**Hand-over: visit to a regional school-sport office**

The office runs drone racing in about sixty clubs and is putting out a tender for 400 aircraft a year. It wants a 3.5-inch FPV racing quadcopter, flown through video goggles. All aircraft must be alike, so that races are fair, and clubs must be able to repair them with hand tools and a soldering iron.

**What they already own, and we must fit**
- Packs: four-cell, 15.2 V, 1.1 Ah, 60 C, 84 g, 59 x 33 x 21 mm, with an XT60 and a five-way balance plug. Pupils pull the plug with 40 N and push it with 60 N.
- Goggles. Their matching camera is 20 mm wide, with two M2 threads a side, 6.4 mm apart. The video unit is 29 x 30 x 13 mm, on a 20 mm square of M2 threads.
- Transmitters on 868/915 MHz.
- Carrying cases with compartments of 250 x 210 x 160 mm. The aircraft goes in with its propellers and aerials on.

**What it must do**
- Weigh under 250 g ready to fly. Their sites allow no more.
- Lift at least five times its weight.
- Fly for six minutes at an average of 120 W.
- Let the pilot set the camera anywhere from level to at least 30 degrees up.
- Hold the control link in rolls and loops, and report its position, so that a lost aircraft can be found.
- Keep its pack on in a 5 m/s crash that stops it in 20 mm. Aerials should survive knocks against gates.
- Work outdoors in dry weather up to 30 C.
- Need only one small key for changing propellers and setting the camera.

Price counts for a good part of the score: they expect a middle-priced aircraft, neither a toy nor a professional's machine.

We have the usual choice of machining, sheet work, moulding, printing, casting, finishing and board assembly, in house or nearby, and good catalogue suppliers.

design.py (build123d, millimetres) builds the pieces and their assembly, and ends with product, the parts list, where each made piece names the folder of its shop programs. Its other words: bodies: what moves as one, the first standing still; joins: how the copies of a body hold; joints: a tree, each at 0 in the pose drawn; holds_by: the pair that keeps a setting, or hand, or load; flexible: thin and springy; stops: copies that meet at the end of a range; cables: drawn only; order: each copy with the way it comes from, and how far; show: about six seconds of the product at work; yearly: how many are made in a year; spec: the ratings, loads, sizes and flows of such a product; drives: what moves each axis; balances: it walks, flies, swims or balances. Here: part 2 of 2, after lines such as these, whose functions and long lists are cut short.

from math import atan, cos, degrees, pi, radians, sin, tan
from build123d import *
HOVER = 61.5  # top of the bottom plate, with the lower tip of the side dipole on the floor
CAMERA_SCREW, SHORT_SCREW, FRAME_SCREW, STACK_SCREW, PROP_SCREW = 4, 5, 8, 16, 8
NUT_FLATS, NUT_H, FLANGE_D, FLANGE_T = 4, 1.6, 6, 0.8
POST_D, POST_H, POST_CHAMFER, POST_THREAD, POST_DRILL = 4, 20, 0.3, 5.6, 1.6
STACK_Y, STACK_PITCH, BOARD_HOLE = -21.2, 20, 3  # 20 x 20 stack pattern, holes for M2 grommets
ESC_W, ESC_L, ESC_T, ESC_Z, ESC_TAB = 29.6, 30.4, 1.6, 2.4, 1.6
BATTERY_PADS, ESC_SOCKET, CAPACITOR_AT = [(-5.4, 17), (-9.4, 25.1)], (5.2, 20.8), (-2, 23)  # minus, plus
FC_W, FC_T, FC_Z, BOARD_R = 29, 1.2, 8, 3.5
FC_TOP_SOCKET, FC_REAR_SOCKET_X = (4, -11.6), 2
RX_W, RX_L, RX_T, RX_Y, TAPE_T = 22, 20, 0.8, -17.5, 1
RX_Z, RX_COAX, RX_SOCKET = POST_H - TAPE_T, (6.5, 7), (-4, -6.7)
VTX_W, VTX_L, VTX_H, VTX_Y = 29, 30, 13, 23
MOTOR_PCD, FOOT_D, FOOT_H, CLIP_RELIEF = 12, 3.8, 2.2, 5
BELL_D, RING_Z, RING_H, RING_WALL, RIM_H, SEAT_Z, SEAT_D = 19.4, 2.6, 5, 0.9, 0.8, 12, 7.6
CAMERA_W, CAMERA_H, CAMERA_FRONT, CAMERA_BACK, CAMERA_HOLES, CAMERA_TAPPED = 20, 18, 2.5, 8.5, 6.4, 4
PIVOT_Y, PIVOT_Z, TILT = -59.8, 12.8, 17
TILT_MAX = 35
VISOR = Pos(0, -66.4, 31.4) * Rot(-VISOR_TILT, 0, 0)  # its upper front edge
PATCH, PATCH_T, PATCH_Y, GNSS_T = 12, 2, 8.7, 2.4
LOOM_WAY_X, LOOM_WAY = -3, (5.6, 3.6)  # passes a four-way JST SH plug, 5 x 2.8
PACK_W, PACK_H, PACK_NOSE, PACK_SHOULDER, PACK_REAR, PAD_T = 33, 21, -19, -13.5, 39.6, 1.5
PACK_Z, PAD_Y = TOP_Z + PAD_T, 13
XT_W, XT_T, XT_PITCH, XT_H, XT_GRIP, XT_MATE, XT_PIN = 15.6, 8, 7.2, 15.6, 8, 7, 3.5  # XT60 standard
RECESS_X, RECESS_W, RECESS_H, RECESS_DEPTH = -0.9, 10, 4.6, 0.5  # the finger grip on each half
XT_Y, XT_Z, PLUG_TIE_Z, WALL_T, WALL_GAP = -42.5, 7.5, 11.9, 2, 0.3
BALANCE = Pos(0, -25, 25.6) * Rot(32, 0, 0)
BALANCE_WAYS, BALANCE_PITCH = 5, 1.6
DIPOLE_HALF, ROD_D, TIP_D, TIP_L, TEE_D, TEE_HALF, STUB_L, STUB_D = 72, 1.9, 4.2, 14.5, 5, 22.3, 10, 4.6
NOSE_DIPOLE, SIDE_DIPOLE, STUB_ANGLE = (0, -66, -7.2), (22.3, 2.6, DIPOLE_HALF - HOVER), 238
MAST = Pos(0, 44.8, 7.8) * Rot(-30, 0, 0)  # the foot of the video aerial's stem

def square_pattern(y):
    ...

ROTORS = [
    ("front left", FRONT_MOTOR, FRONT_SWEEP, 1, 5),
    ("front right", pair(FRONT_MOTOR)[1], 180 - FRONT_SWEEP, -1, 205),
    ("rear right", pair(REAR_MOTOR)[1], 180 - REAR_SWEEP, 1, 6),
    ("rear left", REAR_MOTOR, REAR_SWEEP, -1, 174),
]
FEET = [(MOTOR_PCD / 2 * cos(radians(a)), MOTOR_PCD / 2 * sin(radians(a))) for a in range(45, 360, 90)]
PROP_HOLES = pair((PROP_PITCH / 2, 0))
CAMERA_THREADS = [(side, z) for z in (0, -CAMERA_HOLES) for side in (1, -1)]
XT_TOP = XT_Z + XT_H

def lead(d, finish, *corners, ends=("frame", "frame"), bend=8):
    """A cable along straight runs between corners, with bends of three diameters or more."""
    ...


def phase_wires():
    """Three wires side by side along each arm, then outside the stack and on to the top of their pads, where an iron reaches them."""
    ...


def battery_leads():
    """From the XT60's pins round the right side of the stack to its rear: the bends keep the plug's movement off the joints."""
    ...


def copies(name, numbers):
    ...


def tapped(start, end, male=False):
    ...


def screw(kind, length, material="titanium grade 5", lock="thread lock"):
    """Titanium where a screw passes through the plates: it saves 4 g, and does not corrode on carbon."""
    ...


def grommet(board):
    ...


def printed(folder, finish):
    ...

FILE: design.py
def motor_part(material, finish, grams, **more):
    return {"bought": "brushless outrunner motor 1504, 3800 KV, 17.4 V 12 A (16 A for 30 s), shaft 1.5", "material": material, "finish": finish, "grams": grams, **more}


def fixed_parts(n):
    return [f"Motor {part}-{n}" for part in ("base", "stator", "winding")] + copies("Motor bearing outer ring", (2 * n - 1, 2 * n))


def turning_parts(n):
    return [f"Motor {part}-{n}" for part in ("bell", "flux ring", "magnets", "shaft", "washer", "clip")] + copies("Motor bearing inner ring", (2 * n - 1, 2 * n))


def propeller(n):
    return f"Propeller {'CCW' if n % 2 else 'CW'}-{(n + 1) // 2}"


def put(names, way, travel=30):
    return {"put": [names] if isinstance(names, str) else names, "from": list(way), "travel": travel}


def tie(name, *numbers):
    return {"put": copies(name, numbers), "in_place": "tied"}


def world(*point):
    return [point[0], point[1], point[2] + HOVER]


PRINTED = "PA12"
SOFT = "TPU"
CARBON = "carbon fibre"  # 3K twill and epoxy plate
PHASE_D, POWER_D, LEAD_D, COAX_D, LOOM_D, WIRE_D = 1, 2.6, 2.4, 0.8, 1, 0.7
PHASE_LANE, VTX_LANE = 19.3, 13.8  # the middle phase wire, beside the stack and under the video unit's edge
LOOP_X, LOOP_Z = (2.8, 9.3), 14  # the two sides of the stack loom's loop, and its height
VTX_COAX = (-9.5, 10.5)  # x and z of the aerial's socket in the video unit's rear face
ABOVE, BELOW, GREY = (0, 0, 1), (0, 0, -1), "#85878a paint"
RED, CORAL, BLACK, WHITE, YELLOW = "#e61c28 plastic", "#f0485a plastic", "black plastic", "white plastic", "#e8b020 plastic"
TIE = {"bought": "cable tie 2.5 x 100, nylon, 80 N", "material": "pa66", "finish": BLACK, "grams": 0.15, "flexible": True}  # weighed with its tail cut off
PATCH_LOCK = "nylon locking patch"  # holds after resetting, and does not crack polycarbonate
PACK = "LiHV battery pack 4S 15.2 V 1.1 Ah 60 C, with balance lead"
XT_PLUG, XT_SOCKET = "XT60 plug, male, 60 A", "XT60 socket, female, 60 A"
FPV_CAMERA, GNSS = "digital FPV camera, 20 mm wide, with 2.1 mm lens", "GNSS module 12 x 12 with ceramic patch, 5 V 30 mA"
MAST_WAY, VISOR_WAY = tuple(MAST.z_axis.direction), tuple(VISOR.z_axis.direction)
PAD_TOP, FC_TOP = ESC_Z + ESC_T, FC_Z + FC_T
RX_PLUG_Z, TOP_SOCKET_Y, VTX_FRONT = RX_Z - RX_T - 1.6, STACK_Y + FC_TOP_SOCKET[1], VTX_Y - VTX_L / 2

product = {
    "name": "3.5-inch FPV racing quadcopter drone",
    "yearly": 400,
    "balances": True,
    "pieces": {
        "Bottom plate": {"folder": "bottom_plate", "material": CARBON, "finish": "#2a2a2c plastic"},
        "Top plate": {"folder": "top_plate", "material": CARBON, "finish": "#2a2a2c plastic"},
        "Post": {"folder": "post", "material": "aluminium 6061-T6", "finish": "#1c1c1e anodised",
                 "threads": [tapped((0, 0, 0), (0, 0, POST_THREAD)), tapped((0, 0, POST_H), (0, 0, POST_H - POST_THREAD))]},
        "Camera cage": printed("camera_cage", CORAL),
        "Visor": printed("visor", CORAL),
        "Side aerial clamp": {"folder": "side_clamp", "material": SOFT, "finish": CORAL},
        "Tail aerial mount": {"folder": "tail_mount", "material": SOFT, "finish": CORAL},
        "Nose aerial clip": printed("nose_clip", BLACK),
        "Belly skid": printed("belly_skid", CORAL),
        **{f"Propeller {hand}": {"bought": f"three-blade propeller 3.5 x 2.2 inch, {hand}, T-mount 1.5, polycarbonate", "material": "PC", "finish": "clear", "grams": 1.7} for hand in ("CCW", "CW")},
        "Speed controller board": {"folder": "speed_controller", "material": "FR4", "finish": BLACK},
        "Flight controller board": {"folder": "flight_controller", "material": "FR4", "finish": BLACK},
        "Receiver board": {"folder": "receiver", "material": "FR4", "finish": BLACK},
        "Motor base": motor_part("aluminium 7075", GREY, 0.7, threads=[tapped((*foot, 0), (*foot, FOOT_H)) for foot in FEET]),
        "Motor stator": motor_part("silicon steel", "dark grey paint", 2.4),
        "Motor winding": motor_part("copper", "copper", 1.7),
        "Motor bearing outer ring": motor_part("bearing steel", "steel", 0.13),
        "Motor bearing inner ring": motor_part("bearing steel", "steel", 0.07),
        "Motor bell": motor_part("aluminium 7075", GREY, 1.1, threads=[tapped((*hole, SEAT_Z), (*hole, SEAT_Z - 2.7)) for hole in PROP_HOLES]),
        "Motor flux ring": motor_part("steel", GREY, 2),
        "Motor magnets": motor_part("neodymium", "nickel", 1.4),
        "Motor shaft": motor_part("hardened steel", "steel", 0.35),
        "Motor washer": motor_part("brass", "brass", 0.01),
        "Motor clip": motor_part("spring steel", "blackened steel", 0.03),
        "Camera": {"bought": FPV_CAMERA, "material": "aluminium", "finish": "#262628 plastic", "grams": 7.9,
                   "threads": [tapped((side * CAMERA_W / 2, 0, z), (side * (CAMERA_W / 2 - CAMERA_TAPPED), 0, z)) for side, z in CAMERA_THREADS]},
        "Camera lens": {"bought": FPV_CAMERA, "material": "glass", "finish": "#46484c paint", "grams": 0.3},
        "Video transmitter": {"bought": "digital video transmitter board in its heat sink, 5.8 GHz, 9 V 0.7 A, 20 x 20 pattern", "material": "aluminium", "finish": GREY, "grams": 19,
                              "threads": [tapped((*p, 0), (*p, 4.5)) for p in square_pattern(0)]},
        "Video aerial": {"bought": "circularly polarised antenna 5.8 GHz, U.FL lead", "material": "PC", "finish": BLACK, "grams": 3},
        "Dipole": {"bought": "T dipole antenna 868/915 MHz, U.FL lead", "material": "TPE", "finish": "#1e1e20 rubber", "grams": 3.4},
        "Satellite patch": {"bought": GNSS, "material": "ceramic", "finish": "#cdb98f plastic", "grams": 1.4},
        "Satellite module": {"bought": GNSS, "material": "FR4", "finish": "nickel", "grams": 0.8},
        "Battery": {"bought": PACK, "material": "lithium polymer", "finish": "#b49ccb plastic", "grams": 84},
        "Balance plug": {"bought": PACK, "material": "PA6", "finish": WHITE, "grams": 0.2},
        "Battery pad": {"bought": "hook-and-loop tape 25 x 50, self-adhesive on both halves", "material": "PA6", "finish": BLACK, "grams": 1},
        "Battery strap": {"bought": "hook-and-loop battery strap 15 x 180 with buckle, 150 N", "material": "fabric", "finish": "#aaa2b6 plastic", "grams": 2, "flexible": True},
        "XT60 plug": {"bought": XT_PLUG, "material": "PA6", "finish": "#f5b835 plastic", "grams": 1.3},
        "XT60 pin": {"bought": XT_PLUG, "material": "brass", "finish": "gold", "grams": 1},
        "XT60 socket": {"bought": XT_SOCKET, "material": "PA6", "finish": "#f5b835 plastic", "grams": 1.1},
        "XT60 contact": {"bought": XT_SOCKET, "material": "brass", "finish": "gold", "grams": 0.8},
        "Capacitor": {"bought": "low-ESR electrolytic capacitor 330 uF 35 V, 8 x 11.5", "material": "aluminium", "finish": BLACK, "grams": 1},
        **{f"{place} tie": TIE for place in ("Clamp", "Nose", "Plug")},
        "Receiver tape": {"bought": "double-sided foam tape 8 x 18 x 1", "material": "foam", "finish": "grey plastic", "grams": 0.1},
        "Lower grommet": grommet(ESC_T),
        "Upper grommet": grommet(FC_T),
        "Stack nut": {"bought": "flange nut M2, aluminium, anodised red", "material": "aluminium 7075", "finish": "#e0384a anodised", "threads": [tapped((0, 0, 0), (0, 0, NUT_H))]},
        "Top nut": {"bought": "hexagon nut M2, aluminium, anodised gold", "material": "aluminium 7075", "finish": "#d8a830 anodised", "threads": [tapped((0, 0, 0), (0, 0, NUT_H))]},
        "Spacer": {"bought": "round spacer M2 x 3, bore 2.2, outside 4, nylon", "material": "pa6", "finish": BLACK, "grams": 0.03},
        "Insert": {"bought": "INSERT M2x4"},
        "Short screw": screw("low-head", SHORT_SCREW),
        "Deck screw": screw("wafer-head", SHORT_SCREW),  # clear of the soft pack above it
        "Frame screw": screw("low-head", FRAME_SCREW),
        "Stack screw": screw("low-head", STACK_SCREW),
        "Camera screw": screw("low-head", CAMERA_SCREW, "steel", PATCH_LOCK),
        "Propeller screw": screw("cap-head", PROP_SCREW, "steel", PATCH_LOCK),
    },
    "bodies": {
        "frame": ["Bottom plate-1"],
        "camera": ["Camera-1", "Camera lens-1", *copies("Camera screw", range(1, 5))],
        **{f"{name} rotor": [*turning_parts(n), propeller(n), *copies("Propeller screw", (2 * n - 1, 2 * n))] for n, (name, *_) in enumerate(ROTORS, 1)},
    },
    "joins": [
        *[[f"Nose tie-{n}", held, "tie"] for n in (1, 2) for held in ("Nose aerial clip-1", "Dipole-1")],
        *[[f"Clamp tie-{n}", "Side aerial clamp-1", "tie"] for n in (1, 2)],
        ["Side aerial clamp-1", "Post-3", "press"],
        *[["Tail aerial mount-1", held, "press"] for held in ("Post-5", "Post-6", "Video aerial-1")],
        *[["Plug tie-1", held, "tie"] for held in ("Camera cage-1", "XT60 plug-1")],
        *[[f"{level} grommet-{n}", f"Stack screw-{n}", "press"] for level in ("Lower", "Upper") for n in range(1, 5)],
        ["Capacitor-1", "Speed controller board-1", "solder"],
        ["Satellite module-1", "Visor-1", "glue"],
        ["Camera lens-1", "Camera-1", "glue"],
        *[[f"XT60 contact-{n}", f"XT60 pin-{n}", "press"] for n in (1, 2)],  # split pins spring in their sockets, and part by hand
        *[[f"Insert-{n}", "Camera cage-1", "press"] for n in (1, 2)],  # knurled, and melted in
        ["Battery pad-1", "Top plate-1", "glue"],
        *[["Battery strap-1", held, "tie"] for held in ("Battery-1", "Top plate-1")],  # the strap holds the pack down, and the pad keeps it from sliding
        ["Receiver tape-1", "Top plate-1", "glue"],
        ["Receiver tape-1", "Receiver board-1", "glue"],
    ],
    "joints": [
        *[{"name": f"{name} rotor", "type": "hinge", "on": "frame", "moves": f"{name} rotor", "at": world(*centre, SEAT_Z), "axis": [0, 0, sense]} for name, centre, _, sense, _ in ROTORS],
        {"name": "camera tilt", "type": "hinge", "on": "frame", "moves": "camera", "at": world(0, PIVOT_Y, PIVOT_Z), "axis": [-1, 0, 0],
         "range": [-TILT, TILT_MAX - TILT], "holds_by": ["Camera screw-1", "Camera cage-1"]},
    ],
    "stops": [{"joint": "camera tilt", "at": end, "between": ["Camera screw-3", "Camera cage-1"]} for end in (-TILT, TILT_MAX - TILT)],
    # 2.5 mN m an ampere: the propeller takes 30 mN m, 12 A, at 35,000 rpm; full throttle on a fresh pack, or speeding up, 40 mN m at 16 A
    "drives": [{"joint": f"{name} rotor", "by": [f"Motor stator-{n}", f"Motor magnets-{n}"], "rated": 0.03, "peak": 0.04, "speed": 210000, "brake": False}
               for n, (name, *_) in enumerate(ROTORS, 1)],
    # Supply rails:
    #   VBAT 15.2 V (17.4 full), 48 A rated and 64 A peak: battery (66 A), XT60 (60 A, more in bursts), speed controller with its 330 uF capacitor and surge diode.
    #     Pulling the XT60 cuts everything. A flight pack has no fuse or protection board: the flight controller watches its voltage and current,
    #     and takes the throttle back above 60 A; a charger balances its cells.
    #   9 V 0.1 A: regulator on the speed controller, for its four gate drivers.
    #   9 V 1 A: converter on the flight controller, for the video transmitter, which feeds the camera.
    #   5 V 1 A: converter on the flight controller, for the receiver and the satellite module. 3.3 V: made on each board for itself.
    # Each motor: its own three-phase bridge on the speed controller, by three phase wires; the rotor's angle is read from the back EMF.
    # The speed controller reports the battery's current from its shunt.
    # The flight controller sends DShot over the seven-way loom, and stops the motors on disarming or loss of the radio link.
    # Battery leads are 16 AWG in silicone, phase wires 24 AWG in thin PTFE, bonded flat on the arms. Looms are flat, and drawn by their thickness without plugs
    "cables": [
        *phase_wires(),
        *[lead(1.2, RED, (x, PACK_NOSE + 0.8, PACK_Z + 1.2), tuple((BALANCE * Pos(x, 0, -3)).position), tuple((BALANCE * Pos(x, 0, 0.5)).position))
          for k in range(BALANCE_WAYS) for x in [(k - 2) * BALANCE_PITCH]],
        lead(POWER_D, RED, (-8.3, -17.4, 42.3), (-8, -25, 45.6), (-1.8, XT_Y + 3, 38.5), (0.6 - XT_PITCH / 2, XT_Y, XT_TOP + 5)),
        lead(POWER_D, BLACK, (9.6, -17.2, 42.3), (9.2, -26, 46), (4.3, XT_Y + 1.5, 38.5), (XT_PITCH / 2, XT_Y, XT_TOP + 5)),
        *battery_leads(),
        # The stack's loom, in a loop beside the capacitor, which lets both of its plugs be drawn
        lead(LOOM_D, WHITE, *[(ESC_SOCKET[0], STACK_Y + ESC_SOCKET[1], z) for z in (PAD_TOP + 3, LOOP_Z)], (LOOP_X[1], 2, LOOP_Z),
             *[(x, VTX_FRONT - LOOM_D, LOOP_Z) for x in reversed(LOOP_X)], (LOOP_X[0], 0, LOOP_Z - 0.6),
             *[(FC_REAR_SOCKET_X, y, FC_TOP + 1.5) for y in (-4.6, STACK_Y + FC_W / 2 - 1)]),
        lead(LOOM_D, BLACK, *[(x, y, FC_TOP + 1.5) for x, y in ((1 - FC_W / 2, STACK_Y), (-17, STACK_Y), (-15.3, 3), (-11.4, VTX_FRONT + 0.5))]),
        # The receiver's four wires, in a loop over the capacitor
        *[lead(WIRE_D, colour, (FC_TOP_SOCKET[0] + o, TOP_SOCKET_Y, FC_TOP + 3), (FC_TOP_SOCKET[0] + o, TOP_SOCKET_Y, 15.4), (FC_TOP_SOCKET[0] + o, 5.8 + o, RX_PLUG_Z),
               (RX_SOCKET[0] - o, 5.8 + o, RX_PLUG_Z), (RX_SOCKET[0] - o, RX_Y + RX_L / 2 - 0.8, RX_PLUG_Z))
          for k, colour in enumerate((RED, BLACK, WHITE, YELLOW)) for o in [1.5 - k]],
        # The satellite module's loom, with 18 mm to spare behind the XT60
        lead(LOOM_D, BLACK, tuple((VISOR * Pos(LOOM_WAY_X, PATCH_Y + PATCH / 2 - 1, -PATCH_T - 1.6)).position), (LOOM_WAY_X - 0.6, -51, 19.6), (-8.9, -48, 18.4), (-8.9, -36.5, 18.6),
             (5, -36.5, 18.6), (5, -28.4, 18.6), (-FC_TOP_SOCKET[0], TOP_SOCKET_Y, 18.4), (-FC_TOP_SOCKET[0], TOP_SOCKET_Y, FC_TOP + 3), bend=3.1),
        lead(LOOM_D, BLACK, (-1, -51.7, 9.6), (-3, -50, 10.6), (-7.4, -49.7, 13.9), (-8.8, -46.5, 14.2), (-8.8, -36, 14), (-13.5, -27, 14), (-5, -15, 13.6), (-9, -4, 13.6), (-9, 3, 13), (-6, VTX_FRONT + 0.5, 12), ends=("camera", "frame")),
        # The dipoles' leads, each with a service loop between the flight controller and the receiver
        lead(COAX_D, BLACK, (0, NOSE_DIPOLE[1] + STUB_L, NOSE_DIPOLE[2]), (0, -52, NOSE_DIPOLE[2]), (0, -46, -3.5), (0, -31, -3.5), (0, -16, -0.6), (1.6, -9.6, 0.45), (9.7, -5.3, 0.45),
             (9.7, -5.3, 13), (-12, -5.6, 15.4), (-12, -30.5, RX_PLUG_Z), (-RX_COAX[0], -30.5, RX_PLUG_Z), (-RX_COAX[0], RX_Y - RX_COAX[1] - 0.6, RX_PLUG_Z), bend=3.2),
        lead(COAX_D, BLACK, (17, -5.9, SIDE_DIPOLE[2]), (15.6, -8.2, SIDE_DIPOLE[2]), (13.4, -14, 13.4), (13.4, -30.5, 13.4), (6.4, -30.5, 13.4), (6.4, -12, 14), (12.4, -12, 15.4),
             (12.4, RX_Y - RX_COAX[1], RX_PLUG_Z), (RX_COAX[0] + 0.6, RX_Y - RX_COAX[1], RX_PLUG_Z), bend=4),
        # The video aerial's lead, with slack for the mast's foot, which swings aft as the mast folds
        lead(1.1, BLACK, tuple(MAST.position), tuple((MAST * Pos(0, 0, -7)).position), *[(VTX_COAX[0], 42.5, z) for z in (1.7, VTX_COAX[1])],
             (VTX_COAX[0], VTX_FRONT + VTX_L - 0.5, VTX_COAX[1])),
    ],
    "order": [
        {"put": ["Bottom plate-1"]},
        *[put(fixed_parts(n) + turning_parts(n), ABOVE) for n in range(1, 5)],
        put(copies("Short screw", range(1, 17)), BELOW),
        put("Belly skid-1", BELOW),
        put(copies("Stack screw", range(1, 5)), BELOW),
        put(copies("Stack nut", range(1, 5)), ABOVE),
        put(copies("Spacer", range(1, 5)), ABOVE),
        put("Video transmitter-1", ABOVE),
        put(copies("Post", range(1, 7)), ABOVE),
        put(copies("Frame screw", range(1, 11)), BELOW),
        {"group": "nose", "steps": [{"put": ["Camera cage-1"]}, put(copies("Insert", (1, 2)), BELOW), put(["Camera-1", "Camera lens-1"], ABOVE),
                                    put(copies("Camera screw", (1, 3)), (1, 0, 0)), put(copies("Camera screw", (2, 4)), (-1, 0, 0))]},
        put("@nose", ABOVE),
        {"group": "nose aerial", "steps": [{"put": ["Nose aerial clip-1"]}, put("Dipole-1", BELOW), tie("Nose tie", 1, 2)]},
        put("@nose aerial", BELOW),
        put(copies("Frame screw", (11, 12)), BELOW),
        {"group": "drive", "steps": [{"put": ["Speed controller board-1"]}, put("Capacitor-1", ABOVE), put(copies("Lower grommet", range(1, 5)), ABOVE)]},
        put("@drive", ABOVE),
        # The XT60 is soldered to its leads on the bench, which let it step past the rib. The phase wires are then laid on their pads and soldered from above
        {"put": ["XT60 plug-1", *copies("XT60 pin", (1, 2))], "path": [[0, RECESS_DEPTH + 0.05, 0.2], [0, 0, 30]]},
        tie("Plug tie", 1),
        {"group": "control", "steps": [{"put": ["Flight controller board-1"]}, put(copies("Upper grommet", range(1, 5)), ABOVE)]},
        put("@control", ABOVE),
        put(copies("Top nut", range(1, 5)), ABOVE),  # run down by hand on thread lock, until they touch the grommets
        {"group": "side aerial", "steps": [{"put": ["Side aerial clamp-1"]}, put("Dipole-2", (1, 0, 0)), tie("Clamp tie", 1, 2)]},
        put("@side aerial", ABOVE, 110),
        {"group": "tail", "steps": [{"put": ["Tail aerial mount-1"]}, put("Video aerial-1", MAST_WAY, 50)]},
        put("@tail", ABOVE),
        # The satellite module's plug goes through the visor and into its socket while the frame is open; the visor hangs on its loom until the top plate is on
        {"group": "peak", "steps": [{"put": ["Visor-1"]}, put(["Satellite patch-1", "Satellite module-1"], VISOR_WAY)]},
        {"group": "deck", "steps": [{"put": ["Top plate-1"]}, put("Receiver tape-1", BELOW), put("Receiver board-1", BELOW), put("Battery pad-1", ABOVE)]},
        put("@deck", ABOVE, 70),  # the receiver is plugged with the plate held 35 mm up, on its leads' service loops
        put([*copies("Short screw", (17, 18)), *copies("Deck screw", (1, 2))], ABOVE),
        put("@peak", ABOVE),
        put(copies("Frame screw", (13, 14)), ABOVE),
        put([propeller(n) for n in range(1, 5)], ABOVE),
        put(copies("Propeller screw", range(1, 9)), ABOVE),
        put(["Battery-1", "Balance plug-1"], ABOVE, 70),
        tie("Battery strap", 1),
        put(["XT60 socket-1", *copies("XT60 contact", (1, 2))], ABOVE),
    ],
    "show": [
        {"move": {"camera tilt": -TILT}, "seconds": 0.7},
        {"move": {"camera tilt": TILT_MAX - TILT}, "seconds": 1},
        {"move": {f"{name} rotor": 360 for name, *_ in ROTORS}, "seconds": 1.5, "steady": True},
        {"move": {f"{name} rotor": 3600 for name, *_ in ROTORS}, "seconds": 3, "steady": True},
    ],
    "spec": {"grams": 235, "volts": 15.2, "watts": 120, "run_hours": 0.1, "use": "outdoor",
             "loads": [*[{"on": f"Motor base-{n}", "newtons": 4.3, "way": list(ABOVE)} for n in range(1, 5)],  # full thrust
                       {"on": "Battery-1", "newtons": 53, "way": list(ABOVE)},  # a crash at 5 m/s, stopped in 20 mm
                       {"on": "XT60 plug-1", "newtons": 40, "way": list(ABOVE)}, {"on": "XT60 plug-1", "newtons": 60, "way": list(BELOW)}]},  # unplugging, and plugging in
}
